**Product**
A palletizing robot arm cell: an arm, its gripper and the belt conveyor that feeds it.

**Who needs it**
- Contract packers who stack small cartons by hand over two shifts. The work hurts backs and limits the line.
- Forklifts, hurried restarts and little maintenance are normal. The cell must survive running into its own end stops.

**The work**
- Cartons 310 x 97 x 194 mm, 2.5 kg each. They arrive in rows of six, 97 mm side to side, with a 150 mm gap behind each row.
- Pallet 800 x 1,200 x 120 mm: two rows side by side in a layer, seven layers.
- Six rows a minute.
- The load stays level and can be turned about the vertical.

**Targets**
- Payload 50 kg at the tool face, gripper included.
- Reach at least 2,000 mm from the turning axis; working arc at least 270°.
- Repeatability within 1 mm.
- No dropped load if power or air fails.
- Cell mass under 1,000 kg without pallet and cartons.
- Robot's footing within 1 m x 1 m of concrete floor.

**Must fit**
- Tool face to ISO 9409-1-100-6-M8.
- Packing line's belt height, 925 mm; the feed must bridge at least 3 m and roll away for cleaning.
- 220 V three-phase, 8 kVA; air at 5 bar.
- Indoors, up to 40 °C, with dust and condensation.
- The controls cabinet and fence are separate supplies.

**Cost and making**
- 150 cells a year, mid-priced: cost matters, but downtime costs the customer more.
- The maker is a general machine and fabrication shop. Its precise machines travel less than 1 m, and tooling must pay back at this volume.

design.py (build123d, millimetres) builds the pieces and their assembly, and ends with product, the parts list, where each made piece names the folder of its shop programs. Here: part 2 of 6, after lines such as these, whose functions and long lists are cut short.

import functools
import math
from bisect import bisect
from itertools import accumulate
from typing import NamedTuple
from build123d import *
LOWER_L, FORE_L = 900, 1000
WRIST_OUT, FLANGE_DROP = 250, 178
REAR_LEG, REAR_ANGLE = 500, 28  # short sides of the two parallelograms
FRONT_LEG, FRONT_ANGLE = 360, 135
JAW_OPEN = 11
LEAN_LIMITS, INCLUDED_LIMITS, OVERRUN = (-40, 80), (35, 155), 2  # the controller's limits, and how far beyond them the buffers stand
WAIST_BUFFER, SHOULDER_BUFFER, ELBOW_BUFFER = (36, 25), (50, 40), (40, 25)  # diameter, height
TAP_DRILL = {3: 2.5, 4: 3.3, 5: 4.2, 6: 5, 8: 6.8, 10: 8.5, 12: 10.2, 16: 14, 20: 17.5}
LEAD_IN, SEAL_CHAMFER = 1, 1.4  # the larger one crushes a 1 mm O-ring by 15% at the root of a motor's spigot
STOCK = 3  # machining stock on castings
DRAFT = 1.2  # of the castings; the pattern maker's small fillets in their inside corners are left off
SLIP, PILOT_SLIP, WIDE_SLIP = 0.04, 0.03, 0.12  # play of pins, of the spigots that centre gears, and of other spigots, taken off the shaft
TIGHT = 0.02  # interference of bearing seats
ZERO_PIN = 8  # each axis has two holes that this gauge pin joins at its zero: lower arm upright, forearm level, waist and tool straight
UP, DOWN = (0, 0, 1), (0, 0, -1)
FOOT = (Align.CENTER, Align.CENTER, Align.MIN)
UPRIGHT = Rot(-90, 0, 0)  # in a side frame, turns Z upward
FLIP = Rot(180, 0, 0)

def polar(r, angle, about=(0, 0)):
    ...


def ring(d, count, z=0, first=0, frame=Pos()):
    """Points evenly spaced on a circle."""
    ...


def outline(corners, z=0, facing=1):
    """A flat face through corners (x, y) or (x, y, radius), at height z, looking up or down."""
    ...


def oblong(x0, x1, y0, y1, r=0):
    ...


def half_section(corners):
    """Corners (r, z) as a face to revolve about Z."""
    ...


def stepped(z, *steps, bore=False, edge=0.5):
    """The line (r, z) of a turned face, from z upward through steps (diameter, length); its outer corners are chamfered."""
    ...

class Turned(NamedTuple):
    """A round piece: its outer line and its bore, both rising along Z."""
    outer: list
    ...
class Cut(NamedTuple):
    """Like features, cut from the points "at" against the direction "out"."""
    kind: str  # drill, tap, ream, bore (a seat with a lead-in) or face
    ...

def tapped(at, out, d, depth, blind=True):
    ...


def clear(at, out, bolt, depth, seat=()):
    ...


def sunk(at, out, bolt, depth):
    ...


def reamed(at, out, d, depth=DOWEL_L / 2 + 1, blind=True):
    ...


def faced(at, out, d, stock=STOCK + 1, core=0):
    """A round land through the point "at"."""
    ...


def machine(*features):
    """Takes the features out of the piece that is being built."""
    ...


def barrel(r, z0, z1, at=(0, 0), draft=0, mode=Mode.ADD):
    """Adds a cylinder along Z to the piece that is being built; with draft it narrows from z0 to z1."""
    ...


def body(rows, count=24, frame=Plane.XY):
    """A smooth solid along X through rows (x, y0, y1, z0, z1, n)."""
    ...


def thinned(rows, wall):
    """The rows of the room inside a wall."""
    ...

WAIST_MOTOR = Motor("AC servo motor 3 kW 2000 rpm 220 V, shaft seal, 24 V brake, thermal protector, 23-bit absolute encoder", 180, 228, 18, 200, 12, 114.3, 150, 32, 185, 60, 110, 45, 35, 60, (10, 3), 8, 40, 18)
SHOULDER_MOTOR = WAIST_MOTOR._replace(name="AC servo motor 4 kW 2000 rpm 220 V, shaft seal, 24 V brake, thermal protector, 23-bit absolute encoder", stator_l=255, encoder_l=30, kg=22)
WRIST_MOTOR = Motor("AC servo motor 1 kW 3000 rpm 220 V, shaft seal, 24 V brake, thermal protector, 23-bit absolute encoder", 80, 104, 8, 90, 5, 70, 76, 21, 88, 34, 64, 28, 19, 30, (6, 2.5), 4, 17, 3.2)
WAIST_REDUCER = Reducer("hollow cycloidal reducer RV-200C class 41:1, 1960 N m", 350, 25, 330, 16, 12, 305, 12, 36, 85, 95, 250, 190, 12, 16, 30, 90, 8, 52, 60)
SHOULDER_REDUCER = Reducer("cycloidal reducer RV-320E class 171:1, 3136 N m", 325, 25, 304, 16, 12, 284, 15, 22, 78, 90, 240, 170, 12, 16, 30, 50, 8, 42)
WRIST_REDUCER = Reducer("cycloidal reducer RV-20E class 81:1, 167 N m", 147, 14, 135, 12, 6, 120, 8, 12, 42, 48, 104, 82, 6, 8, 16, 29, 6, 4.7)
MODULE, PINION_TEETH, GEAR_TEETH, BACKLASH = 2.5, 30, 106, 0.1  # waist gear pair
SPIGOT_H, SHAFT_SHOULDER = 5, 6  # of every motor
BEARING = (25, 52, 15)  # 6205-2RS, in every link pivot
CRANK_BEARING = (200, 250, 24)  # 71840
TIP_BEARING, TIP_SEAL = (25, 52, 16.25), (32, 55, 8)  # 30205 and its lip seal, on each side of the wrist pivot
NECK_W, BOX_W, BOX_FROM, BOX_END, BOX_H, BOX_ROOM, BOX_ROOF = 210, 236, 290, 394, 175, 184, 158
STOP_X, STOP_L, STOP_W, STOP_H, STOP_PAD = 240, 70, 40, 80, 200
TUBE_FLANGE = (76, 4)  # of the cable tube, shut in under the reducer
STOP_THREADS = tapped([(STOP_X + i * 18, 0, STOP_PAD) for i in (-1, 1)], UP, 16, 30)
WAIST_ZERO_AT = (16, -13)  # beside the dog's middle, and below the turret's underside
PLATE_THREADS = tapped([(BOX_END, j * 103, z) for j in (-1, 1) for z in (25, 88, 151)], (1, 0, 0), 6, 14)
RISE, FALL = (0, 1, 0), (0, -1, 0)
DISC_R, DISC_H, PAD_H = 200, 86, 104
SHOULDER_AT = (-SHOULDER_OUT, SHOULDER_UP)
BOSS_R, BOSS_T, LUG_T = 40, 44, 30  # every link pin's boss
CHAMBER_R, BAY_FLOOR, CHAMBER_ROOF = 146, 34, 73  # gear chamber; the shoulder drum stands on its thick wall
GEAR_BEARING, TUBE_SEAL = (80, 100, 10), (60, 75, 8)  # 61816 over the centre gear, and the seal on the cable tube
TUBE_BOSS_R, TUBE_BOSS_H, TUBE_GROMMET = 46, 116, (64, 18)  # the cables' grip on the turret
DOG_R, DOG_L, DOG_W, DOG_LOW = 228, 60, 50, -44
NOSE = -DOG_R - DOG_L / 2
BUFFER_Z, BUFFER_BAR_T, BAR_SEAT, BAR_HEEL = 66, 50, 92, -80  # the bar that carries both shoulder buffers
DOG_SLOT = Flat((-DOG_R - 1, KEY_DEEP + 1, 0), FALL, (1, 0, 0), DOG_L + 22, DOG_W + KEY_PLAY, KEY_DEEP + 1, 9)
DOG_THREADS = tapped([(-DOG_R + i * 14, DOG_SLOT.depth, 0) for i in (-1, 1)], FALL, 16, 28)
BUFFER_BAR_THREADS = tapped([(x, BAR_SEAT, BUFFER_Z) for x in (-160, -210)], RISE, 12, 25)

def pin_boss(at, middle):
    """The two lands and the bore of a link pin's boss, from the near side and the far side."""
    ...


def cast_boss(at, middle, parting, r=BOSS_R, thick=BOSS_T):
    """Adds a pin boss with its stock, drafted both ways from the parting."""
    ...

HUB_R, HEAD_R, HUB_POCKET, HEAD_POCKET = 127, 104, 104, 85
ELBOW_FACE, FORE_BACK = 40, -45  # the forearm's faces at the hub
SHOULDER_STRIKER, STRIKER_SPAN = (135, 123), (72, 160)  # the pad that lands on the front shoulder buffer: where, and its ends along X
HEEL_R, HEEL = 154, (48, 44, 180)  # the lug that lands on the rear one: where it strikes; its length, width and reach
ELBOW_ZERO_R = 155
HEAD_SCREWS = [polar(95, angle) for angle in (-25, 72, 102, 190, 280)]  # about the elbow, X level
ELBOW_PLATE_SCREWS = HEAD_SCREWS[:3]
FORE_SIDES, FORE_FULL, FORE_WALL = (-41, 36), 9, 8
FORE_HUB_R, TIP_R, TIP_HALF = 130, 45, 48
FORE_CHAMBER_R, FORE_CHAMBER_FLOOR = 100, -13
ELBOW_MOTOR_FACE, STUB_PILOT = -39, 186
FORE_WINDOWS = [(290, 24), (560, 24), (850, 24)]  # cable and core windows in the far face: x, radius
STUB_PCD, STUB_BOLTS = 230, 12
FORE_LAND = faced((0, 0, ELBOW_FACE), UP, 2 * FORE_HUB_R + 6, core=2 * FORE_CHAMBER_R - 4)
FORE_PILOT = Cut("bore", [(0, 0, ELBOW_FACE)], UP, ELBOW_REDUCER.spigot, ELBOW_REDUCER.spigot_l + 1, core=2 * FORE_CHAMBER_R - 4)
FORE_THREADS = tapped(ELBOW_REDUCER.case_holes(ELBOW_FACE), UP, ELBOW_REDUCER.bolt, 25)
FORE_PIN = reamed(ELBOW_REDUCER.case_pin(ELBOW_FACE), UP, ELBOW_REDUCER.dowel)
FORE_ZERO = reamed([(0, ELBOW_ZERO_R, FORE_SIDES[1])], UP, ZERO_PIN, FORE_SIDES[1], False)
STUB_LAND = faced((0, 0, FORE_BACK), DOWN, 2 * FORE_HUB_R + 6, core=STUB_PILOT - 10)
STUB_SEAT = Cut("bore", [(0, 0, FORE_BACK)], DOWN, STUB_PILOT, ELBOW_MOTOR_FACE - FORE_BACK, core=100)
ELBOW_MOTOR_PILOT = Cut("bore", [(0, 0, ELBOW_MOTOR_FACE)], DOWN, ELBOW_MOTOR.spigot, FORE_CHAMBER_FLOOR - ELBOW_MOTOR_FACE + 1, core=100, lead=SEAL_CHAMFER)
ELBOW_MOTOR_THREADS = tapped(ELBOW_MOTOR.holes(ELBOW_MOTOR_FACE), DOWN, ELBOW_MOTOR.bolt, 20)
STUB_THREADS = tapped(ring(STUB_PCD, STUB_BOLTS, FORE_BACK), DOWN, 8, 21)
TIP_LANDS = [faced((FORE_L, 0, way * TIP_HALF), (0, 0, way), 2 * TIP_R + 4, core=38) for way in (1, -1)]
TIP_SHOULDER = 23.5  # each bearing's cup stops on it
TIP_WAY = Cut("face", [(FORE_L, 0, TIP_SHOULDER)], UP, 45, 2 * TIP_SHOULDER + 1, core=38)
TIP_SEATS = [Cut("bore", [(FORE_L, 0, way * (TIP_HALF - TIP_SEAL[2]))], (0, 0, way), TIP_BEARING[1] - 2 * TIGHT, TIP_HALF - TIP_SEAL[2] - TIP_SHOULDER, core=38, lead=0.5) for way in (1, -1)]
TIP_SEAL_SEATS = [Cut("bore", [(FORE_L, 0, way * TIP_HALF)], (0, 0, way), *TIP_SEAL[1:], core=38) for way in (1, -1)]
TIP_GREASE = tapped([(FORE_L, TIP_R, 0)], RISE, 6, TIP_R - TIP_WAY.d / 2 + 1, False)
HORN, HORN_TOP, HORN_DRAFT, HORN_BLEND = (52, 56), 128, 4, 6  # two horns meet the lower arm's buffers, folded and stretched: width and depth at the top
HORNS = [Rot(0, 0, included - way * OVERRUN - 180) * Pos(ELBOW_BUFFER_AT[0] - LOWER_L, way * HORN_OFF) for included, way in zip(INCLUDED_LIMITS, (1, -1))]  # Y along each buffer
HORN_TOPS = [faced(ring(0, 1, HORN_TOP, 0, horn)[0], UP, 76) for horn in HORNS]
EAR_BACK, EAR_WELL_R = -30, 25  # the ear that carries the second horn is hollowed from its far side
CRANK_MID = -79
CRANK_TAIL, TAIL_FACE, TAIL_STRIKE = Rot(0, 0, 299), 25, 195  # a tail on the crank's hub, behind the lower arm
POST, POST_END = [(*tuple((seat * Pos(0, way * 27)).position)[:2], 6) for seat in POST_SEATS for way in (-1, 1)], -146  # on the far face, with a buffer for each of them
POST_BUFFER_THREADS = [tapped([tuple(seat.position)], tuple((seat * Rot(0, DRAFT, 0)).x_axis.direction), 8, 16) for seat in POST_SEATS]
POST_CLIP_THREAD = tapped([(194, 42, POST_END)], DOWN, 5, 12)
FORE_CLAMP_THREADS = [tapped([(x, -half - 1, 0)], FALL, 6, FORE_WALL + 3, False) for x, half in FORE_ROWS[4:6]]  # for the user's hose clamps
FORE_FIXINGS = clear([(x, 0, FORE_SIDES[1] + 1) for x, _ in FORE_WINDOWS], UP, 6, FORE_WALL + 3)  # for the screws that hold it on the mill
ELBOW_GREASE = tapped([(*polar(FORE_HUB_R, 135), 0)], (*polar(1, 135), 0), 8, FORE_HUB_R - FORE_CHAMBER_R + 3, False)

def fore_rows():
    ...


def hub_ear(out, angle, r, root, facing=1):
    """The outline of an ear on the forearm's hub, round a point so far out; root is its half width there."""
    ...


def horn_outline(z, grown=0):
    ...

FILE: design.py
def horn():
    """A drafted block, blended into a foot that reaches down to the parting."""
    foot, spread = FORE_SIDES[1] + 1, lambda z: (HORN_TOP - z) * math.tan(math.radians(HORN_DRAFT))
    with BuildPart() as block:
        extrude(horn_outline(0, spread(foot) + HORN_BLEND + 1), foot, taper=DRAFT)
        extrude(horn_outline(foot, spread(foot)), HORN_TOP + STOCK - foot, taper=HORN_DRAFT)
        fillet(block.faces().filter_by(Plane.XY).sort_by(Axis.Z)[1].inner_wires()[0].edges(), HORN_BLEND)
    return block.part


@functools.cache
def forearm_skin():
    with BuildPart() as skin:
        add(body(fore_rows(), 14))
        barrel(FORE_HUB_R, 0, ELBOW_FACE + STOCK, draft=DRAFT)
        barrel(FORE_HUB_R, 0, FORE_BACK - STOCK, draft=DRAFT)
        cast_boss((FORE_L, 0), 0, 0, TIP_R, 2 * TIP_HALF)
        x, y, _ = HORNS[1].position
        for way, high in ((1, FORE_SIDES[1]), (-1, -EAR_BACK)):
            extrude(hub_ear(math.hypot(x, y), math.degrees(math.atan2(y, x)), 50, 62, way), high, taper=DRAFT)
        extrude(hub_ear(ELBOW_ZERO_R, 90, 12, 23), FORE_SIDES[1], taper=DRAFT)
        with Locations(*HORNS):
            add(horn())
        barrel(EAR_WELL_R, EAR_BACK, 0, (x, y), 10, Mode.SUBTRACT)
        extrude(outline(POST, CRANK_MID, -1), CRANK_MID - POST_END, taper=DRAFT)
        extrude(outline(POST, CRANK_MID), FORE_SIDES[0] + FORE_WALL - CRANK_MID, taper=-DRAFT)
    return skin.part


@functools.cache
def forearm_room():
    """The hollow of the beam, with its windows."""
    with BuildPart() as room:
        add(body(thinned(fore_rows(), FORE_WALL), 14))
        barrel(FORE_HUB_R + 2, -60, 60, mode=Mode.SUBTRACT)
        barrel(TIP_R + 2, -60, 60, (FORE_L, 0), mode=Mode.SUBTRACT)
        for column in (HORNS[0] * outline(oblong(-HORN[0] / 2, HORN[0] / 2, -HORN[1] / 2, HORN[1], 12)), outline(POST)):  # horn and post run through to the other wall
            extrude(column, 60, both=True, mode=Mode.SUBTRACT)
        for x, r in FORE_WINDOWS:
            barrel(r, -15, FORE_SIDES[0] - 20, (x, 0), DRAFT)
    return room.part


def forearm_wells():
    """The reducer's grease chamber with the motor's hole, and the hole in the tip."""
    top, bottom = ELBOW_FACE + STOCK + 1, FORE_BACK - STOCK - 1
    chamber = [(0, top), (FORE_CHAMBER_R + 1, top), (FORE_CHAMBER_R - 1, FORE_CHAMBER_FLOOR, 4), (52, FORE_CHAMBER_FLOOR), (51, ELBOW_MOTOR_FACE), (52, bottom), (0, bottom)]
    tip = [(0, TIP_HALF + STOCK + 1), (21, TIP_HALF + STOCK + 1), (20, 0), (21, -TIP_HALF - STOCK - 1), (0, -TIP_HALF - STOCK - 1)]
    return [Solid.revolve(half_section(chamber), 360, Axis.Z), Pos(FORE_L, 0) * Solid.revolve(half_section(tip), 360, Axis.Z)]


def make_forearm():
    with BuildPart() as arm:
        add(forearm_skin())
        add(forearm_room(), mode=Mode.SUBTRACT)
        add(forearm_wells(), mode=Mode.SUBTRACT)
        machine(FORE_LAND, FORE_PILOT, STUB_LAND, STUB_SEAT, ELBOW_MOTOR_PILOT, *TIP_LANDS, *TIP_SEAL_SEATS, *TIP_SEATS, TIP_WAY, *HORN_TOPS)
        machine(FORE_THREADS, ELBOW_MOTOR_THREADS, STUB_THREADS, ELBOW_GREASE, TIP_GREASE, *FORE_CLAMP_THREADS, FORE_FIXINGS)
        machine(FORE_PIN, FORE_ZERO, *POST_BUFFER_THREADS, POST_CLIP_THREAD)
    return arm.part


# ---------------------------------------------------------------- Bell crank: origin on the elbow axis, X level
CRANK_REAR, CRANK_FRONT = polar(REAR_LEG, REAR_ANGLE), polar(FRONT_LEG, FRONT_ANGLE)
CRANK_T, CRANK_HUB_R = 26, 145
EYE_W, EYE_GAP = 35, 4
REAR_BOSS_MID = -(BOSS_T + 2 * EYE_GAP + EYE_W)
FRONT_BOSS_MID = -72
CRANK_LIP, CRANK_LIP_T, CRANK_LIP_D = -63, 5, 236
CRANK_BACK = CRANK_LIP - 2 * CRANK_BEARING[2]
NIP = 0.9  # stub and hub are so much shorter than the matched pair, which may be 0.6 under size; a shim on each fills the gap
CRANK_OUTLINE = [polar(34, 222, CRANK_FRONT), (-128, 40), (0, -40), (112, 84), polar(34, -68, CRANK_REAR), polar(36, 72, CRANK_REAR), (105, 335, 1900), polar(36, 100, CRANK_FRONT)]
CRANK_WINDOW = [(-196, 238, 34), (-106, 122, 20), (0, 184, 150), (110, 123, 20), (300, 240, 26), (100, 278, 700)]
TAIL_OUTLINE = [(120, TAIL_FACE), (TAIL_STRIKE + 26, TAIL_FACE, 6), (TAIL_STRIKE + 26, TAIL_FACE + 36, 16), (95, TAIL_FACE + 75)]
CRANK_CAP_PCD = 272
CRANK_LANDS = [faced((0, 0, CRANK_LIP + CRANK_LIP_T), UP, 2 * CRANK_HUB_R + 6, core=224), faced((0, 0, CRANK_BACK + NIP), DOWN, 2 * CRANK_HUB_R + 6, core=224)]
CRANK_SEAT = Cut("bore", [(0, 0, CRANK_BACK + NIP)], DOWN, CRANK_BEARING[1] - 4 * TIGHT, 2 * CRANK_BEARING[2] - NIP, core=224)  # still tight when 30 K warmer
CRANK_THROAT = Cut("face", [(0, 0, CRANK_LIP)], DOWN, CRANK_LIP_D, CRANK_LIP_T + 1, core=224)
CRANK_THREADS = tapped(ring(CRANK_CAP_PCD, 8, CRANK_BACK + NIP), DOWN, 6, 16)
CRANK_FIXINGS = clear([(x, y, CRANK_MID + CRANK_T / 2) for x, y in ((-138, 108), (150, 128), (345, 228), (-165, 264))], UP, 6, CRANK_T)  # for the screws that hold it on the mill
CRANK_REAR_BOSS, CRANK_FRONT_BOSS = pin_boss(CRANK_REAR, REAR_BOSS_MID), pin_boss(CRANK_FRONT, FRONT_BOSS_MID)


@functools.cache
def crank_casting():
    with BuildPart() as casting:
        for way in (-1, 1):
            extrude(outline(CRANK_OUTLINE, CRANK_MID, way), CRANK_T / 2, taper=3 * DRAFT)
            extrude(CRANK_TAIL * outline(TAIL_OUTLINE, CRANK_MID, way), CRANK_T / 2, taper=3 * DRAFT)
        for way in (-1, 1):
            extrude(outline(CRANK_WINDOW, CRANK_MID + way * CRANK_T / 2, -way), CRANK_T / 2, taper=3 * DRAFT, mode=Mode.SUBTRACT)
        near, far = CRANK_LIP + CRANK_LIP_T + STOCK, CRANK_BACK - STOCK
        barrel(CRANK_HUB_R, CRANK_MID, near, draft=2 * DRAFT)
        barrel(CRANK_HUB_R, CRANK_MID, far, draft=2 * DRAFT)
        revolve(half_section([(0, near), (115, near), (114, CRANK_MID), (121, CRANK_MID - 8), (122, far), (0, far)]), Axis.Z, mode=Mode.SUBTRACT)
        cast_boss(CRANK_REAR, REAR_BOSS_MID, CRANK_MID)
        cast_boss(CRANK_FRONT, FRONT_BOSS_MID, CRANK_MID)
    return casting.part


def make_bell_crank():
    with BuildPart() as crank:
        add(crank_casting())
        machine(*CRANK_LANDS, CRANK_SEAT, CRANK_THROAT, CRANK_THREADS, *CRANK_REAR_BOSS, *CRANK_FRONT_BOSS, CRANK_FIXINGS)
    return crank.part


# ---------------------------------------------------------------- Wrist housing: origin on the wrist pivot, X level
TUB_FRONT, TUB_HALF, TUB_TOP, FORK_HALF, CHEEK_T = -336, 85, -10, 52, 26
TUB_SOLE = WRIST_REDUCER.out + 22 - FLANGE_DROP
WRIST_FLANGE_T, WRIST_MOTOR_FACE = 20, TUB_SOLE + 38
TUB_FLOOR = WRIST_MOTOR_FACE + 6
ON_WRIST_AXIS = Pos(-WRIST_OUT, 0) * UPRIGHT
WRIST_SHAFT_D, WRIST_CAP_PCD = 32, 64
TUB_OUTLINE = [(TUB_FRONT, TUB_SOLE - STOCK - 1, 4), (-120, TUB_SOLE - STOCK - 1, 60), polar(TIP_R - 4, -58), polar(TIP_R - 4, 130), (-62, TUB_TOP, 30), (TUB_FRONT, TUB_TOP, 4)]
CHEEK_OUTLINE = [(polar(36, 180, CRANK_FRONT)[0], -50), (-60, -50), polar(TIP_R - 5, -45), polar(TIP_R - 5, 45), polar(36, 45, CRANK_FRONT), polar(36, 180, CRANK_FRONT)]
TUB_LAND = faced((-WRIST_OUT, TUB_SOLE, 0), FALL, 2 * TUB_HALF + 8, 8, 104)
TUB_SEAT = Cut("bore", [(-WRIST_OUT, TUB_SOLE, 0)], FALL, WRIST_REDUCER.flange, WRIST_FLANGE_T, core=104)
TUB_WAY = Cut("face", [(-WRIST_OUT, TUB_SOLE + WRIST_FLANGE_T, 0)], FALL, 114, TUB_FLOOR - TUB_SOLE - WRIST_FLANGE_T + 4, core=104)
TUB_THREADS = tapped(WRIST_REDUCER.case_holes(TUB_SOLE + WRIST_FLANGE_T, ON_WRIST_AXIS), FALL, WRIST_REDUCER.bolt, 18)
TUB_DOWEL_L, TUB_DOWEL_IN = 40, 10  # it passes through the motor's flange
TUB_PIN = reamed(WRIST_REDUCER.case_pin(TUB_SOLE + WRIST_FLANGE_T, ON_WRIST_AXIS), FALL, WRIST_REDUCER.dowel, TUB_DOWEL_IN + 1)
WRIST_ZERO_AT = (-58, 58)
TUB_ZERO = reamed(ring(0, 1, TUB_SOLE, 0, ON_WRIST_AXIS * Pos(*WRIST_ZERO_AT)), FALL, ZERO_PIN, 15)
EAR_LANDS = [faced((0, 0, way * TUB_HALF), (0, 0, way), 2 * TIP_R + 4) for way in (1, -1)]
EAR_BORE = Cut("bore", [(0, 0, TUB_HALF)], UP, WRIST_SHAFT_D, TUB_HALF + FORK_HALF + 11)  # through the near ear and 10 into the far one, in line
EAR_RELIEF = Cut("face", [(0, 0, -TUB_HALF)], DOWN, WRIST_SHAFT_D + 1, TUB_HALF - FORK_HALF - 10)
EAR_THREADS = tapped(ring(WRIST_CAP_PCD, 4, TUB_HALF, 45), UP, 6, 14)
WRIST_BOSS = pin_boss(CRANK_FRONT, FRONT_BOSS_MID)
CHEEK_WAY = Cut("face", [(-144, 22, -FORK_HALF - CHEEK_T)], DOWN, 36, CHEEK_T + 1)  # cable way
CHEEK_CLIP_THREAD = tapped([(-112, 92, -FORK_HALF - CHEEK_T)], DOWN, 5, 12)
VALVE_AT, VALVE = (-222, 75), (22, 104, 32)  # behind the cheek
VALVE_THREADS = tapped([(VALVE_AT[0], VALVE_AT[1] + j * 20, -FORK_HALF - CHEEK_T) for j in (-1, 1)], DOWN, 4, 10)
CHEEK_FIXINGS = clear([(x, y, -FORK_HALF) for x, y in ((-262, 20), (-245, 170), (-85, 62))], UP, 6, CHEEK_T)  # for the screws that hold it on the mill


@functools.cache
def wrist_skin():
    parting = -FORK_HALF
    with BuildPart() as skin:
        extrude(outline(TUB_OUTLINE, parting), TUB_HALF + FORK_HALF - 2, taper=DRAFT)
        extrude(outline(TUB_OUTLINE, parting, -1), TUB_HALF - FORK_HALF - 2, taper=DRAFT)
        for way in (-1, 1):  # bevelled nose
            nose = [(TUB_FRONT - 10, way * (FORK_HALF - 8)), (TUB_FRONT + 44, way * (TUB_HALF + 13)), (TUB_FRONT - 10, way * (TUB_HALF + 13))]
            extrude(Plane.XZ.offset(-20) * outline(nose), 150, mode=Mode.SUBTRACT)
        extrude(outline(CHEEK_OUTLINE, parting, -1), CHEEK_T, taper=2 * DRAFT)
        for way in (-1, 1):
            barrel(TIP_R + 1, parting, way * (TUB_HALF + STOCK), draft=DRAFT)
        cast_boss(CRANK_FRONT, FRONT_BOSS_MID, parting)
    return skin.part


@functools.cache
def wrist_room(prints=6):
    """The inside of the tub and the fork, open above and behind."""
    with BuildPart() as room:
        side = [(TUB_FRONT + 16, TUB_FLOOR, 6), (-168, TUB_FLOOR, 8), (-160, TUB_SOLE + 11, 6), (-112, TUB_SOLE + 11), (-112, TUB_SOLE - prints),
                (TIP_R + prints, TUB_SOLE - prints), (TIP_R + prints, TIP_R + prints), (TUB_FRONT + 16, TIP_R + prints)]
        extrude(outline(side, -FORK_HALF), 2 * FORK_HALF)
        extrude(outline(oblong(TUB_FRONT + 50, -70, TUB_FLOOR + 2, TIP_R + prints, 6), FORK_HALF), TUB_HALF - FORK_HALF - 16)
    return room.part


def make_wrist_housing():
    with BuildPart() as housing:
        add(wrist_skin())
        add(wrist_room(), mode=Mode.SUBTRACT)
        machine(TUB_LAND, TUB_SEAT, TUB_WAY, TUB_THREADS, *EAR_LANDS, EAR_BORE, EAR_RELIEF, EAR_THREADS, *WRIST_BOSS, CHEEK_WAY, CHEEK_FIXINGS)
        machine(TUB_PIN, TUB_ZERO, CHEEK_CLIP_THREAD, VALVE_THREADS)
    return housing.part


# ---------------------------------------------------------------- Waist gears and cable tube: Z up from the turret's underside
GEAR_UP, GEAR_W, GEAR_PILOT, GEAR_PCD = 45, 22, 80, 124
PINION_UP, PINION_W, PINION_HUB = GEAR_UP - 2, GEAR_W + 4, 56
PINION_HUB_L = PAD_H - SHAFT_SHOULDER - PINION_UP - PINION_W  # the end screw draws it against the shaft's shoulder
GEAR_HUB = [(86, CHAMBER_ROOF - 1 - GEAR_UP - GEAR_W), (GEAR_BEARING[0] + TIGHT / 2, GEAR_BEARING[2])]
GEAR_H = GEAR_W + GEAR_HUB[0][1] + GEAR_HUB[1][1]
CENTRE_GEAR = Turned(stepped(0, (MODULE * (GEAR_TEETH + 2), GEAR_W), *GEAR_HUB, edge=0.3), stepped(0, (GEAR_PILOT, 7), (66, GEAR_H - 7), bore=True))
PINION = Turned(stepped(0, (MODULE * (PINION_TEETH + 2), PINION_W), (PINION_HUB, PINION_HUB_L), edge=0.3), stepped(0, (WAIST_MOTOR.shaft, PINION_W + PINION_HUB_L), bore=True))
GEAR_HOLES = sunk(ring(GEAR_PCD, 6, GEAR_W), UP, 6, GEAR_W)
KEYWAY = (WAIST_MOTOR.key[0], WAIST_MOTOR.shaft / 2 + WAIST_MOTOR.key[1] + 0.3)  # DIN 6885 10 x 8: width, reach
PINION_WASHER_T = 6
PINION_WASHER = Turned(stepped(0, (46, PINION_WASHER_T)))
PINION_WASHER_HOLE = sunk([(0, 0, PINION_WASHER_T)], UP, WAIST_MOTOR.end_screw, PINION_WASHER_T)
TUBE_BORE = 52
TUBE_FOOT, TUBE_TOP = -WAIST_REDUCER.out - TUBE_FLANGE[1], TUBE_BOSS_H - TUBE_GROMMET[1] - 2
CABLE_TUBE = Turned(stepped(TUBE_FOOT, TUBE_FLANGE, (WAIST_REDUCER.hollow - SLIP, WAIST_REDUCER.out + TUBE_TOP), edge=1),
                    stepped(TUBE_FOOT, (TUBE_BORE, TUBE_TOP - TUBE_FOOT), bore=True, edge=1))
LANES = {  # the cables in the tube: x, y, diameter
    "waist power": (9, 12, 15), "waist encoder": (19, 2, 6), "shoulder power": (-9, 11, 17), "shoulder encoder": (-19, 0, 6), "elbow power": (0, -3.5, 13),
    "elbow encoder": (-11.5, -6, 6), "wrist power": (0, -16.5, 10), "wrist encoder": (11.5, -6, 6), "air": (-10, -14.5, 6), "tool": (10, -14.5, 6)}
ARM_LANE_SHIFT = 9
ARM_LANES = {name: (x, y + ARM_LANE_SHIFT, d) for name, (x, y, d) in list(LANES.items())[4:]}
FORE_LANES = {name: (0, y, LANES[name][2]) for name, y in (("wrist power", -12), ("wrist encoder", -2), ("air", 6), ("tool", 14))}
CHEEK_LANES = {name: (0, y, LANES[name][2]) for name, y in (("wrist power", -4), ("wrist encoder", 7))}


def tooth_gaps(teeth):
    """The gaps of an involute spur gear of 20 degrees, one of them on +X."""
    pitch, angle = MODULE * teeth / 2, math.radians(20)
    base, root, tip = pitch * math.cos(angle), pitch - 1.25 * MODULE, pitch + MODULE + 0.5
    involute = lambda r: math.tan(math.acos(base / r)) - math.acos(base / r)
    half = lambda r: math.degrees((math.pi * MODULE + 2 * BACKLASH) / (4 * pitch) - involute(pitch) + involute(r))
    low = max(base + 0.05, root + 0.2 * MODULE)
    radii = [low + (tip - low) * k / 4 for k in range(5)]
    flanks = [[Vector(*polar(r, way * half(r))) for r in radii] for way in (1, -1)]
    edges = [Edge.make_spline(flank) for flank in flanks]
    edges += [Edge.make_line(flanks[0][-1], flanks[1][-1]), Edge.make_three_point_arc(flanks[0][0], (root, 0), flanks[1][0])]
    return [Rot(0, 0, 360 * k / teeth) * Face(Wire(edges)) for k in range(teeth)]


def make_centre_gear():
    with BuildPart() as gear:
        revolve(CENTRE_GEAR.section(), Axis.Z)
        extrude(tooth_gaps(GEAR_TEETH), GEAR_W, dir=UP, mode=Mode.SUBTRACT)
        machine(GEAR_HOLES)
    return gear.part


def make_waist_pinion():
    with BuildPart() as pinion:
        revolve(PINION.section(), Axis.Z)
        extrude(tooth_gaps(PINION_TEETH), PINION_W, dir=UP, mode=Mode.SUBTRACT)
        extrude(outline(oblong(0, KEYWAY[1], -KEYWAY[0] / 2, KEYWAY[0] / 2)), PINION_W + PINION_HUB_L, mode=Mode.SUBTRACT)
    return pinion.part


def turned(section, *features):
    """A piece from the lathe, with the holes that are drilled in it afterwards."""
    with BuildPart() as piece:
        revolve(section.section(), Axis.Z)
        machine(*features)
    return piece.part


def plate(corners, thick, *features, windows=()):
    """A flat piece on z = 0, with its windows and holes."""
    with BuildPart() as piece:
        extrude(outline(corners), thick)
        for window in windows:
            extrude(outline(window), thick, mode=Mode.SUBTRACT)
        machine(*features)
    return piece.part


def flat_ring(outer, inner, thick, *features):
    with BuildPart() as piece:
        with BuildSketch():
            Circle(outer / 2)
            Circle(inner / 2, mode=Mode.SUBTRACT)
        extrude(amount=thick)
        machine(*features)
    return piece.part


def make_pinion_washer():
    return turned(PINION_WASHER, PINION_WASHER_HOLE)


def make_cable_tube():
    return turned(CABLE_TUBE)


# ---------------------------------------------------------------- Stops, each met about 2 degrees beyond the controller's limit
# The buffers are solid polyurethane, 95 Shore A. The loaded arm's weight presses 17 kN into the front shoulder buffer, which gives about 6 mm; at 12 mm the striker
# lands on the bar's steel anvil, straight above the turret's bracket. The elbow's peak torque and load put 31 kN on a buffer and 50 MPa on the root of its horn.
# After a crash at full speed the buffers are renewed.
DOG_HOLES = clear([(x + DOG_R, 0, DOG_LOW) for x, _, _ in DOG_THREADS.at], DOWN, DOG_THREADS.d, DOG_SLOT.depth - DOG_LOW)
DOG_BUFFER_THREADS = [tapped([(0, way * DOG_W / 2, -25)], (0, way, 0), 8, 13) for way in (1, -1)]
DOG_ZERO = reamed([(DOG_L / 2, *WAIST_ZERO_AT)], (1, 0, 0), ZERO_PIN, DOG_L, False)
LEANT_BACK, LEANT_FORWARD = (Pos(*SHOULDER_AT, BUFFER_BAR_T / 2) * Rot(0, 0, 90 + lean + way * OVERRUN) for lean, way in zip(LEAN_LIMITS, (-1, 1)))
BUFFER_SEATS = [LEANT_FORWARD * Pos(SHOULDER_STRIKER[0], SHOULDER_STRIKER[1] + SHOULDER_BUFFER[1]) * Rot(0, 0, -90),
                LEANT_BACK * Pos(-SHOULDER_BUFFER[1], -HEEL_R)]  # X along each buffer
BUFFER_THREADS = [tapped([tuple(seat.position)], tuple(seat.x_axis.direction), 8, 13) for seat in BUFFER_SEATS]
FRONT_SEAT, REAR_SEAT = ([tuple((seat * Pos(0, way * (SHOULDER_BUFFER[0] / 2 + 1))).position)[:2] for way in (-1, 1)] for seat in BUFFER_SEATS)
BUFFER_BAR_H, CRUSH, ANVIL_SPAN = 28, 5, (78, 102)  # the anvil is met so many degrees beyond the buffer, between these places on the striker
ANVIL = [tuple((LEANT_FORWARD * Rot(0, 0, CRUSH) * Pos(x, SHOULDER_STRIKER[1])).position)[:2] for x in ANVIL_SPAN]
BUFFER_BAR = [(NOSE - 30, BAR_SEAT, 20), (BAR_HEEL, BAR_SEAT), *REAR_SEAT, (-110, BAR_SEAT + BUFFER_BAR_H, 20), (-228, BAR_SEAT + BUFFER_BAR_H, 6), *ANVIL, *FRONT_SEAT, (-331, 118, 6)]
BUFFER_BAR_HOLES = clear([(x, y + BUFFER_BAR_H, BUFFER_BAR_T / 2) for x, y, _ in BUFFER_BAR_THREADS.at], RISE, BUFFER_BAR_THREADS.d, BUFFER_BAR_H)
STOP_HOLES = clear([(x - STOP_X, 0, STOP_H) for x, _, _ in STOP_THREADS.at], UP, STOP_THREADS.d, STOP_H, (26, 17))


def make_waist_dog():
    """X away from the waist axis, Z up from the turret's underside."""
    with BuildPart() as dog:
        extrude(outline(oblong(-DOG_L / 2, DOG_L / 2, -DOG_W / 2, DOG_W / 2), DOG_LOW), DOG_HOLES.depth)
        machine(DOG_HOLES, *DOG_BUFFER_THREADS, DOG_ZERO)
    return dog.part


def make_buffer_bar():
    return plate(BUFFER_BAR, BUFFER_BAR_T, BUFFER_BAR_HOLES, *BUFFER_THREADS)


def make_stop_block():
    with BuildPart() as block:
        Box(STOP_L, STOP_W, STOP_H, align=FOOT)
        machine(STOP_HOLES)
    return block.part


# ---------------------------------------------------------------- Motor flanges, in their reducers' frames
def motor_bore(z, *steps, edge=0.5):
    """A flange's bore, which begins with the chamfer for the motor's O-ring."""
    r = steps[0][0] / 2
    return [(r + SEAL_CHAMFER, z), (r, z + SEAL_CHAMFER), *stepped(z, *steps, bore=True, edge=edge)[2:]]


SHOULDER_MOTOR_FACE, SHOULDER_FLOOR = -80, 35
SHOULDER_FLANGE = Turned(stepped(SHOULDER_MOTOR_FACE, (SHOULDER_REDUCER.flange - 1, -SHOULDER_MOTOR_FACE), edge=LEAD_IN),
                         motor_bore(SHOULDER_MOTOR_FACE, (SHOULDER_MOTOR.spigot, SHOULDER_FLOOR), (272, -SHOULDER_MOTOR_FACE - SHOULDER_FLOOR - 16), (SHOULDER_REDUCER.spigot, 16), edge=LEAD_IN))

SHOULDER_FLANGE_THREADS = tapped(SHOULDER_REDUCER.case_holes(), UP, SHOULDER_REDUCER.bolt, 31)
SHOULDER_MOTOR_THREADS = tapped(SHOULDER_MOTOR.holes(SHOULDER_MOTOR_FACE), DOWN, SHOULDER_MOTOR.bolt, 25)
SHOULDER_GREASE = tapped([(0, -118, SHOULDER_MOTOR_FACE)], DOWN, 8, SHOULDER_FLOOR, False)
BOLT_RING = (SHOULDER_REDUCER.flange + 3, SHOULDER_REDUCER.spigot + 2, 2)  # spreads the heads' load on the drum's lip
BOLT_RING_HOLES = clear(SHOULDER_REDUCER.case_holes(BOLT_RING[2]), UP, SHOULDER_REDUCER.bolt, BOLT_RING[2])
WRIST_FACE = TUB_SOLE - WRIST_MOTOR_FACE
WRIST_FLANGE = Turned(stepped(WRIST_FACE, (112, -WRIST_FACE - WRIST_FLANGE_T), (WRIST_REDUCER.flange - WIDE_SLIP, WRIST_FLANGE_T)),
                      motor_bore(WRIST_FACE, (WRIST_MOTOR.spigot, -WRIST_FACE - 14), (115, 5), (WRIST_REDUCER.spigot, 9)))
WRIST_FLANGE_HOLES = clear(WRIST_REDUCER.case_holes(), UP, WRIST_REDUCER.bolt, WRIST_FLANGE_T)
WRIST_MOTOR_THREADS = tapped(WRIST_MOTOR.holes(WRIST_FACE), DOWN, WRIST_MOTOR.bolt, 14)
WRIST_GREASE = tapped([(0, 48, WRIST_FACE)], DOWN, 6, -WRIST_FACE - 14, False)
WRIST_FLANGE_PIN = reamed(WRIST_REDUCER.case_pin(), UP, WRIST_REDUCER.dowel, WRIST_FLANGE_T, False)


def make_shoulder_flange():
    return turned(SHOULDER_FLANGE, SHOULDER_FLANGE_THREADS, SHOULDER_MOTOR_THREADS, SHOULDER_GREASE)


def make_bolt_ring():
    return flat_ring(*BOLT_RING, BOLT_RING_HOLES)


def make_wrist_flange():
    return turned(WRIST_FLANGE, WRIST_FLANGE_HOLES, WRIST_MOTOR_THREADS, WRIST_GREASE, WRIST_FLANGE_PIN)


# ---------------------------------------------------------------- The crank's stub and bearing rings, in the forearm's frame
STUB_BORE, STUB_FLANGE_T, STUB_RING_PCD, RING_T = 174, 12, 187, 6
STUB = Turned(stepped(CRANK_BACK + NIP, (CRANK_BEARING[0] + TIGHT, 2 * CRANK_BEARING[2] - NIP), (210, FORE_BACK - STUB_FLANGE_T - CRANK_LIP), (254, STUB_FLANGE_T), (STUB_PILOT - WIDE_SLIP, 5)),
              stepped(CRANK_BACK + NIP, (STUB_BORE, FORE_BACK - CRANK_BACK - NIP + 5), bore=True))
STUB_HOLES = sunk(ring(STUB_PCD, STUB_BOLTS, FORE_BACK - STUB_FLANGE_T), DOWN, 8, STUB_FLANGE_T)
STUB_END_THREADS = tapped(ring(STUB_RING_PCD, 8, CRANK_BACK + NIP), DOWN, 5, 12)
STUB_RING, CRANK_CAP = (210, STUB_BORE, RING_T), (2 * CRANK_HUB_R - 3, 238, RING_T)
STUB_RING_HOLES = clear(ring(STUB_RING_PCD, 8, RING_T), UP, 5, RING_T)
CRANK_CAP_HOLES = clear(ring(CRANK_CAP_PCD, 8, RING_T), UP, 6, RING_T)
SHIM_T = 0.8  # picked to the measured pair, to leave 0.02 to 0.12 of the gap: ring and cap lie flat, clamp the pair and close its preload
STUB_SHIM, CRANK_SHIM = (CRANK_BEARING[0] - 1, STUB_BORE, SHIM_T), (CRANK_CAP[0], CRANK_BEARING[1] + 1, SHIM_T)


def make_crank_stub():
    return turned(STUB, STUB_HOLES, STUB_END_THREADS)


def make_stub_ring():
    return flat_ring(*STUB_RING, STUB_RING_HOLES)


def make_crank_cap():
    return flat_ring(*CRANK_CAP, CRANK_CAP_HOLES)


def make_stub_shim():
    return flat_ring(*STUB_SHIM, STUB_RING_HOLES)


def make_crank_shim():
    return flat_ring(*CRANK_SHIM, CRANK_CAP_HOLES)


# ---------------------------------------------------------------- Links. A pivot's Z runs from its boss through the eye; z = 0 is the eye's inner face
EYE_D, EYE_SPIGOT, EYE_LIP, EYE_PCD, CAP_T, WASHER_T = 84, 62, 4, 72, 7, 8
EYE_SEAL = (32, 42, EYE_LIP)  # runs on the spacer, and keeps it in line until the pin is in
LINK_T, LINK_W, LINK_BLEND = 15, 44, 20
EYE_FLANGE = (EYE_W - LINK_T) / 2  # each eye is a flanged housing, pressed into its link and held by the cap's screws; the link's two bores alone set its length
PIN_HEAD = EYE_LIP + 2 * BEARING[2]
PIN_END = -EYE_GAP - BOSS_T + 0.5
LINK_EYE = Turned(stepped(0, (EYE_SPIGOT + TIGHT, EYE_W - EYE_FLANGE), (EYE_D, EYE_FLANGE), edge=1),
                  stepped(0, (EYE_SEAL[1], EYE_LIP), (BEARING[1] - TIGHT, EYE_W - EYE_LIP), bore=True))
EYE_HOLES = clear(ring(EYE_PCD, 4, EYE_W, 45), UP, 4, EYE_FLANGE)
EYE_CAP = Turned(stepped(PIN_HEAD, (BEARING[1] - 0.1, EYE_W - PIN_HEAD), (EYE_D - 1, CAP_T), edge=0.3))
LINK_PIN = Turned(stepped(PIN_END, (BEARING[0] - SLIP / 2, PIN_HEAD - PIN_END), (32, 4)))
PIN_THREAD = tapped([(0, 0, PIN_END)], DOWN, 10, 21)
PIN_SPACER = Turned(stepped(-EYE_GAP, (EYE_SEAL[0], EYE_GAP + EYE_LIP)), stepped(-EYE_GAP, (BEARING[0] + 0.1, EYE_GAP + EYE_LIP), bore=True))
PIN_WASHER = Turned(stepped(0, (54, WASHER_T), edge=1))
WASHER_HOLE = sunk([(0, 0, WASHER_T)], UP, 10, WASHER_T)
CAP_ROOM = Cut("face", [(0, 0, PIN_HEAD)], DOWN, 44, 5)
CAP_HOLES = sunk(ring(EYE_PCD, 4, EYE_W + CAP_T, 45), UP, 4, CAP_T)
REAR_LINK = [(-12, -20), (240, -296, 215), (LOWER_L + 8, -25), (LOWER_L - 8, 22), (268, -196, 170), (14, 19)]  # X from the lug to the crank; the bow clears the elbow
FRONT_LINK = oblong(0, FORE_L, -LINK_W / 2, LINK_W / 2)
REAR_SHAPE, FRONT_SHAPE = (REAR_LINK, LOWER_L, 30), (FRONT_LINK, FORE_L, 0)


def link_holes(length, ways, sides):
    """The bore at each end of a link, led in from the side that its eye comes from; the threads round both; and holes along the ways in which the bar leaves them."""
    bores = [Cut("bore", [(x, 0, LINK_T * (side == UP))], side, EYE_SPIGOT, LINK_T, core=EYE_SPIGOT - 6, lead=0.5) for x, side in zip((0, length), sides)]
    fixings = clear([(*polar(r, way, (x, 0)), 0) for x, way in zip((0, length), ways) for r in (65, 140)], DOWN, 6, LINK_T)  # for the screws that hold it on the mill
    return [*bores, tapped([p for x in (0, length) for p in ring(EYE_PCD, 4, 0, 45, Pos(x, 0))], DOWN, 4, LINK_T, False), fixings]


REAR_LINK_HOLES, FRONT_LINK_HOLES = link_holes(LOWER_L, (-44, 201), (DOWN, UP)), link_holes(FORE_L, (0, 180), (DOWN, DOWN))


def link_outline(corners, length, bow):
    """A link's bar, blended into a ring at each end, which it leaves at about the angle of its bow."""
    with BuildSketch() as bar:
        add(outline(corners))
        with Locations(Rot(0, 0, -bow), Pos(length, 0) * Rot(0, 0, 180 + bow)):
            Circle(EYE_D / 2)
        fillet([v for v in bar.vertices() if min(math.hypot(v.X - x, v.Y) for x in (0, length)) < EYE_D / 2 + 0.1], LINK_BLEND)
    return bar.face()


def link(shape, holes):
    with BuildPart() as bar:
        extrude(link_outline(*shape), LINK_T, dir=UP)
        machine(*holes)
    return bar.part


def make_rear_link():
    return link(REAR_SHAPE, REAR_LINK_HOLES)


def make_front_link():
    return link(FRONT_SHAPE, FRONT_LINK_HOLES)


def make_link_eye():
    return turned(LINK_EYE, EYE_HOLES)


def make_eye_cap():
    return turned(EYE_CAP, CAP_ROOM, CAP_HOLES)


def make_link_pin():
    return turned(LINK_PIN, PIN_THREAD)


def make_pin_spacer():
    return turned(PIN_SPACER)


def make_pin_washer():
    return turned(PIN_WASHER, WASHER_HOLE)


# ---------------------------------------------------------------- Wrist pivot and tool flange
CONE_FACE, SLEEVE_END = TIP_SHOULDER + TIP_BEARING[2], TUB_HALF + 0.5
PRELOAD = 0.05  # the sleeve is faced on assembly to stand so far beyond the shaft, on whose end the washer then seats
WRIST_SHAFT = Turned(stepped(PRELOAD - SLEEVE_END, (TIP_BEARING[0] - SLIP / 2, SLEEVE_END - PRELOAD + CONE_FACE), (WRIST_SHAFT_D - SLIP / 2, TUB_HALF - CONE_FACE)))
SHAFT_THREADS = [tapped([(0, 0, TUB_HALF)], UP, 10, 21), tapped([(0, 0, PRELOAD - SLEEVE_END)], DOWN, 10, 21)]
WRIST_SLEEVE = Turned(stepped(-SLEEVE_END, (WRIST_SHAFT_D - SLIP / 2, SLEEVE_END - CONE_FACE)), stepped(-SLEEVE_END, (TIP_BEARING[0], SLEEVE_END - CONE_FACE), bore=True))
WRIST_CAP = Turned(stepped(0, (2 * TIP_R - 4, WASHER_T), edge=1))
WRIST_CAP_HOLES = sunk(ring(WRIST_CAP_PCD, 4, WASHER_T, 45), UP, 6, WASHER_T)
TOOL_D, TOOL_PCD, TOOL_PILOT, TOOL_DOWEL, TOOL_T, TOOL_CLOCK = 125, 100, 63, 8, 22, 15  # ISO 9409-1-100-6-M8
TOOL_FLANGE = Turned(stepped(0, (TOOL_D, TOOL_T + 3), edge=1), stepped(0, (TOOL_PILOT, TOOL_T), (WRIST_REDUCER.out_d, 3), bore=True))
TOOL_BOLTS = clear(WRIST_REDUCER.out_holes(0, Rot(0, 0, TOOL_CLOCK)), DOWN, WRIST_REDUCER.out_bolt, TOOL_T, (14, 9))
TOOL_THREADS = tapped(ring(TOOL_PCD, 6, 0, 30), DOWN, 8, 14)
TOOL_PIN_HOLE = Cut("ream", [(TOOL_PCD / 2, 0, 0)], DOWN, TOOL_DOWEL, 10, True)
TOOL_CLOCK_PIN = reamed(WRIST_REDUCER.out_pin(-TOOL_T, Rot(0, 0, TOOL_CLOCK) * FLIP), UP, WRIST_REDUCER.dowel)
# The air swivel: a collar on the reducer's case reaches down round the tool flange. Between three seals, two ring grooves feed two ways in the flange at any angle
SWIVEL_D, SWIVEL_FOOT, SWIVEL_PLAY = 146, 0.5, 0.2
SWIVEL_STEP = TOOL_T + 3 + SWIVEL_FOOT
SWIVEL_TOP = TOOL_T + WRIST_REDUCER.out - WRIST_REDUCER.flange_t - WRIST_REDUCER.bolt  # it stops on the heads of the case's screws
SWIVEL = Turned(stepped(SWIVEL_FOOT, (SWIVEL_D, SWIVEL_TOP - SWIVEL_FOOT), edge=1),
                stepped(SWIVEL_FOOT, (TOOL_D + SWIVEL_PLAY, SWIVEL_STEP - SWIVEL_FOOT), (WRIST_REDUCER.spigot, SWIVEL_TOP - SWIVEL_STEP), bore=True))
SEAL_CORD, SEAL_LEVELS, AIR_LEVELS, AIR_WAY = 2.62, (3.5, 12.5, 21.5), (8, 17), 3
GROOVE_D, SWIVEL_GROOVES = TOOL_D + 4.6, [*((z, 3) for z in SEAL_LEVELS), *((z, 2.5) for z in AIR_LEVELS)]  # middle and width; the seals are squeezed by 12%
SWIVEL_PORTS = [tapped([(*polar(SWIVEL_D / 2, angle), z)], (*polar(1, angle), 0), 5, 4.5) for angle, z in zip((52, 70), AIR_LEVELS)]
SWIVEL_WAYS = [Cut("drill", port.at, port.out, AIR_WAY, (SWIVEL_D - GROOVE_D) / 2 + 0.2, True) for port in SWIVEL_PORTS]
SWIVEL_THREADS = [tapped([(*polar(SWIVEL_D / 2, angle), 40)], (*polar(1, angle), 0), 5, (SWIVEL_D - WRIST_REDUCER.spigot) / 2 + 1, False) for angle in (0, 120, 240)]
TOOL_PORT_R, TOOL_PORT_ANGLES = 55, (171, 189)
TOOL_PORTS = tapped([(*polar(TOOL_PORT_R, angle), 0) for angle in TOOL_PORT_ANGLES], DOWN, 5, 4.5)
TOOL_RISERS = [Cut("drill", [port], DOWN, TAP_DRILL[TOOL_PORTS.d], z + 3, True) for port, z in zip(TOOL_PORTS.at, AIR_LEVELS)]
TOOL_WAYS = [Cut("drill", [(*polar(TOOL_D / 2, angle), z)], (*polar(1, angle), 0), AIR_WAY, TOOL_D / 2 - TOOL_PORT_R, True) for angle, z in zip(TOOL_PORT_ANGLES, AIR_LEVELS)]


def make_wrist_shaft():
    return turned(WRIST_SHAFT, *SHAFT_THREADS)


def make_wrist_sleeve():
    return turned(WRIST_SLEEVE)


def make_wrist_cap():
    return turned(WRIST_CAP, WASHER_HOLE, WRIST_CAP_HOLES)


def make_tool_flange():
    return turned(TOOL_FLANGE, TOOL_BOLTS, TOOL_THREADS, TOOL_PIN_HOLE, TOOL_CLOCK_PIN, TOOL_PORTS, *TOOL_RISERS, *TOOL_WAYS)


def make_swivel_collar():
    with BuildPart() as collar:
        revolve(SWIVEL.section(), Axis.Z)
        for z, wide in SWIVEL_GROOVES:
            barrel(GROOVE_D / 2, z - wide / 2, z + wide / 2, mode=Mode.SUBTRACT)
        machine(*SWIVEL_PORTS, *SWIVEL_WAYS, *SWIVEL_THREADS)
    return collar.part


# ---------------------------------------------------------------- Elbow box, connector plate and battery board
SHEET_T, TRAY_T, TRAY_R = 5, 1.5, 1.5
HEAD_COVER_T = 2
HEAD_COVER_HOLES = clear([(*p, HEAD_COVER_T) for p in HEAD_SCREWS], UP, 6, HEAD_COVER_T)
HEAD_PORTS = Cut("drill", [(*polar(60, angle), HEAD_COVER_T) for angle in (155, 250)], UP, 40, HEAD_COVER_T)  # to look at the bolts, plugged
ELBOW_PLATE = [(-176, 338, 3), (-22, 262), (146, 196, 4), (176, -128, 3), (16, -12, 20)]  # about the elbow, X level
ELBOW_COVER, COVER_H, COVER_T = [(0, 242), (135, 187), (161, -80)], 30, 2.4  # drawn from 3 mm sheet
COVER_POSTS = [(30, 216), (122, 178), (144, -16)]
TERMINAL_AT, TERMINAL = (112, 118), (22, 56, 18)
ELBOW_PLATE_HOLES = clear([(*p, SHEET_T) for p in ELBOW_PLATE_SCREWS], UP, 6, SHEET_T)
ELBOW_POST_THREADS = tapped([(*p, SHEET_T) for p in COVER_POSTS], UP, 4, SHEET_T, False)
TERMINAL_THREADS = tapped([(TERMINAL_AT[0], TERMINAL_AT[1] + j * 22, SHEET_T) for j in (-1, 1)], UP, 3, SHEET_T, False)
ELBOW_CABLE_WAY = Cut("drill", [(126, 48, SHEET_T)], UP, 24, SHEET_T)
COVER_HOLES = clear([(*p, COVER_T) for p in COVER_POSTS], UP, 4, COVER_T)
PANEL = oblong(-113, 113, 4, BOX_H - 3, 8)  # X across the base, Y up
INLET_AT, INLET, INLET_CUT, INLET_HOLES = [(67, 86), (3, 86)], (43, 140, 29), (35, 112), (32, 130)  # size 24B heavy connectors
INLET_LEVERS = 57  # wide over their locking levers
BOARD_AT, BOARD, BOARD_HOLES, BOARD_LIFT = (-54, 104), (58, 84, 1.6), (50, 76), 12
BATTERY_PLUG, ENCODER_PLUG = (0, -28), (0, 26)  # on the board
AIR_AT, DRAIN_AT, EARTH_AT = (-46, 44), (-76, 44), (-52, 22)
PANEL_HOLES = clear([(y, z, SHEET_T) for _, y, z in PLATE_THREADS.at], UP, 6, SHEET_T)
GASKET_T, GASKET_GAP, GASKET_WINDOW = 2, 1.6, oblong(-BOX_ROOM / 2, BOX_ROOM / 2, 12, BOX_ROOF, 14)
GASKET_HOLES = clear([(y, z, GASKET_T) for _, y, z in PLATE_THREADS.at], UP, 6, GASKET_T)
PANEL_WINDOWS = [oblong(x - INLET_CUT[0] / 2, x + INLET_CUT[0] / 2, y - INLET_CUT[1] / 2, y + INLET_CUT[1] / 2, 3) for x, y in INLET_AT]
INLET_THREADS = tapped([(x + i, y + j, SHEET_T) for x, y in INLET_AT for i, j in oblong(*(w * s / 2 for s in INLET_HOLES for w in (-1, 1)))], UP, 4, SHEET_T, False)
BOARD_SCREWS = oblong(*(w * s / 2 for s in BOARD_HOLES for w in (-1, 1)))
STANDOFF_HOLES = Cut("drill", [(BOARD_AT[0] + i, BOARD_AT[1] + j, SHEET_T) for i, j in BOARD_SCREWS], UP, 4.2, SHEET_T)
COUPLING_HOLES = clear([(*p, SHEET_T) for p in (AIR_AT, DRAIN_AT)], UP, 12, SHEET_T)
EARTH_THREAD = tapped([(*EARTH_AT, 0)], DOWN, 5, SHEET_T, False)


def tray(corners, deep, holes):
    """A folded cover: its flat top lies on z = 0, and a flange hangs from each edge down to z = -deep."""
    r, t = TRAY_R, TRAY_T
    with BuildPart() as cover:
        extrude(outline(corners), t)
        middle = outline(corners).center()
        for a, b in zip(map(Vector, corners), map(Vector, corners[1:] + corners[:1])):
            along = (b - a).normalized()
            if (a - middle).cross(along).Z > 0:
                a, b, along = b, a, -along
            with BuildSketch(Plane(a, Vector(0, 0, 1).cross(along), along)):
                with BuildLine():
                    Polyline((0, 0), (0, t))
                    CenterArc((0, -r), r + t, 0, 90)
                    Polyline((r + t, -r), (r + t, -deep), (r, -deep), (r, -r))
                    CenterArc((0, -r), r, 0, 90)
                make_face()
            extrude(amount=(b - a).length, dir=along)
        machine(holes)
    return cover.part


def make_head_cover():
    with BuildPart() as cover:
        Cylinder(HEAD_R - 1, HEAD_COVER_T, align=FOOT)
        machine(HEAD_COVER_HOLES, HEAD_PORTS)
    return cover.part


def make_elbow_plate():
    return plate(ELBOW_PLATE, SHEET_T, ELBOW_PLATE_HOLES, ELBOW_POST_THREADS, TERMINAL_THREADS, ELBOW_CABLE_WAY)


def cover_form(wall, deep):
    """The elbow cover's inside, or with a wall its outside; the inside's top lies on z = 0."""
    with BuildPart() as form:
        grown = [wall + (z + wall) * math.tan(math.radians(3)) for z in (-wall, deep)]
        loft([Face(outline(ELBOW_COVER, z).outer_wire().offset_2d(3 + more)) for z, more in zip((wall, -deep), grown)], ruled=True)
        fillet(form.edges().group_by(Axis.Z)[-1], 1 + wall)
    return form.part


def make_elbow_cover():
    with BuildPart() as cover:
        add(cover_form(COVER_T, COVER_H - 0.5))
        add(cover_form(0, COVER_H), mode=Mode.SUBTRACT)
        machine(COVER_HOLES)
    return cover.part


def make_connector_plate():
    return plate(PANEL, SHEET_T, PANEL_HOLES, INLET_THREADS, STANDOFF_HOLES, COUPLING_HOLES, EARTH_THREAD, windows=PANEL_WINDOWS)


def make_plate_gasket():
    return plate(PANEL, GASKET_T, GASKET_HOLES, windows=[GASKET_WINDOW])


def make_battery_board():
    w, h, t = BOARD
    return plate(oblong(-w / 2, w / 2, -h / 2, h / 2), t, Cut("drill", [(*p, t) for p in BOARD_SCREWS], UP, 3.2, t))


# ---------------------------------------------------------------- Gripper: Z up from the tool flange's face; arches and jaws in side frames, X outward
BARREL_FROM, END_CAP, PISTON, ROD_D = 27, 34, 26, 20  # of both cylinders, from the eye


class Ram(NamedTuple):
    """An air cylinder."""
    square: float
    bore: float
    stroke: float

    @property
    def end(self):
        return BARREL_FROM + 2 * END_CAP + PISTON + self.stroke


CARTON, CARTON_GAP, ROW = (310, 97, 194), 0.6, 6
ADAPTER, ADAPTER_T = 150, 15
CHANNEL_W, CHANNEL_H, CHANNEL_L, CHANNEL_T = 200, 100, 250, 10
ARM_T, PIVOT, PIVOT_D = 10, (275, -205), 12
ARCH_OUT = CHANNEL_W / 2 - CHANNEL_T
CHANNEL_SECTION = [(way * x, z) for way in (1, -1) for x, z in [(CHANNEL_W / 2, 0), (CHANNEL_W / 2, -CHANNEL_H), (ARCH_OUT, -CHANNEL_H), (ARCH_OUT, -CHANNEL_T)][::way]]
JAW_PLAY, BUSH_FLANGE, JOURNAL_D, PIVOT_COLLAR, PIVOT_WASHER = 0.5, 2, 16, (26, 3), (23, 8.4, 4)  # each lever turns on a collared sleeve that is bolted fast to the arch
LEVER_IN = ARCH_OUT + PIVOT_COLLAR[1] + JAW_PLAY + BUSH_FLANGE
JOURNAL_L = BUSH_FLANGE + ARM_T + 2 * JAW_PLAY
PIVOT_SLEEVE = Turned(stepped(1 - ARM_T, (PIVOT_D - SLIP / 2, ARM_T - 1), PIVOT_COLLAR, (JOURNAL_D - SLIP, JOURNAL_L), edge=0.3),
                      stepped(1 - ARM_T, (8.5, ARM_T - 1 + PIVOT_COLLAR[1] + JOURNAL_L), bore=True, edge=0.3))
BAR_AT, BAR_D = (39, 128), 16
JAW_PLATE, PAD_T, PAD_SQUEEZE = (300, 160, 6), 12, 3  # sponge rubber, which bears all over on a row that is a little long or short
JAW_SEAT, JAW_TOP = ROW * CARTON[1] / 2 - PIVOT[0] + PAD_T - PAD_SQUEEZE + JAW_PLATE[2], -85
TRUNNION, TRUNNION_D, CYLINDER_EYE, CYLINDER_EYE_R = (0, -80), 16, 16, 17
BAR_FROM_TRUNNION, BAR_CLAMPED = ((Pos(PIVOT[0] - TRUNNION[0], PIVOT[1] - TRUNNION[1]) * Rot(0, 0, angle) * Pos(*BAR_AT)).position for angle in (JAW_OPEN, 0))
CLAMPED = round(BAR_CLAMPED.length - BAR_FROM_TRUNNION.length, 1)
# The far jaw is the row's datum: its larger cylinder runs to the end of its stroke, where the pad stands upright, and stays there with 580 N to spare.
# The near cylinder presses the row against it and has 15 mm of stroke left. Both jaws are open when the rods are home
CYLINDERS, AIR_BAR = [Ram(62, 50, 40), Ram(75, 63, 25)], 5
CHECK_AT, CHECK = (-58, 98), (36, 44, 20)  # the block of check valves, under the channel's web
ADAPTER_HOLES = clear([(x, y, 0) for x, y, _ in TOOL_THREADS.at], UP, 8, ADAPTER_T)
ADAPTER_PIN_HOLE = Cut("ream", TOOL_PIN_HOLE.at, UP, TOOL_DOWEL, 8, True)
# The adapter stays on the flange. The finished gripper goes on from below, on two dowels and four screws that a straight key reaches beside the cylinders
ADAPTER_THREADS = tapped([(x, y, 0) for x, y in oblong(-64, 64, -44, 44)], UP, 8, ADAPTER_T, False)
ADAPTER_DOWELS = reamed([(way * 30, way * 64, 0) for way in (1, -1)], UP, 6, ADAPTER_T, False)
GREASE_WAY = Cut("drill", [(0, 0, 5)], UP, 16, ADAPTER_T + 5)  # to the plug of the wrist reducer's outlet
FITTING_WAYS = Cut("drill", TOOL_PORTS.at, UP, 13, ADAPTER_T)
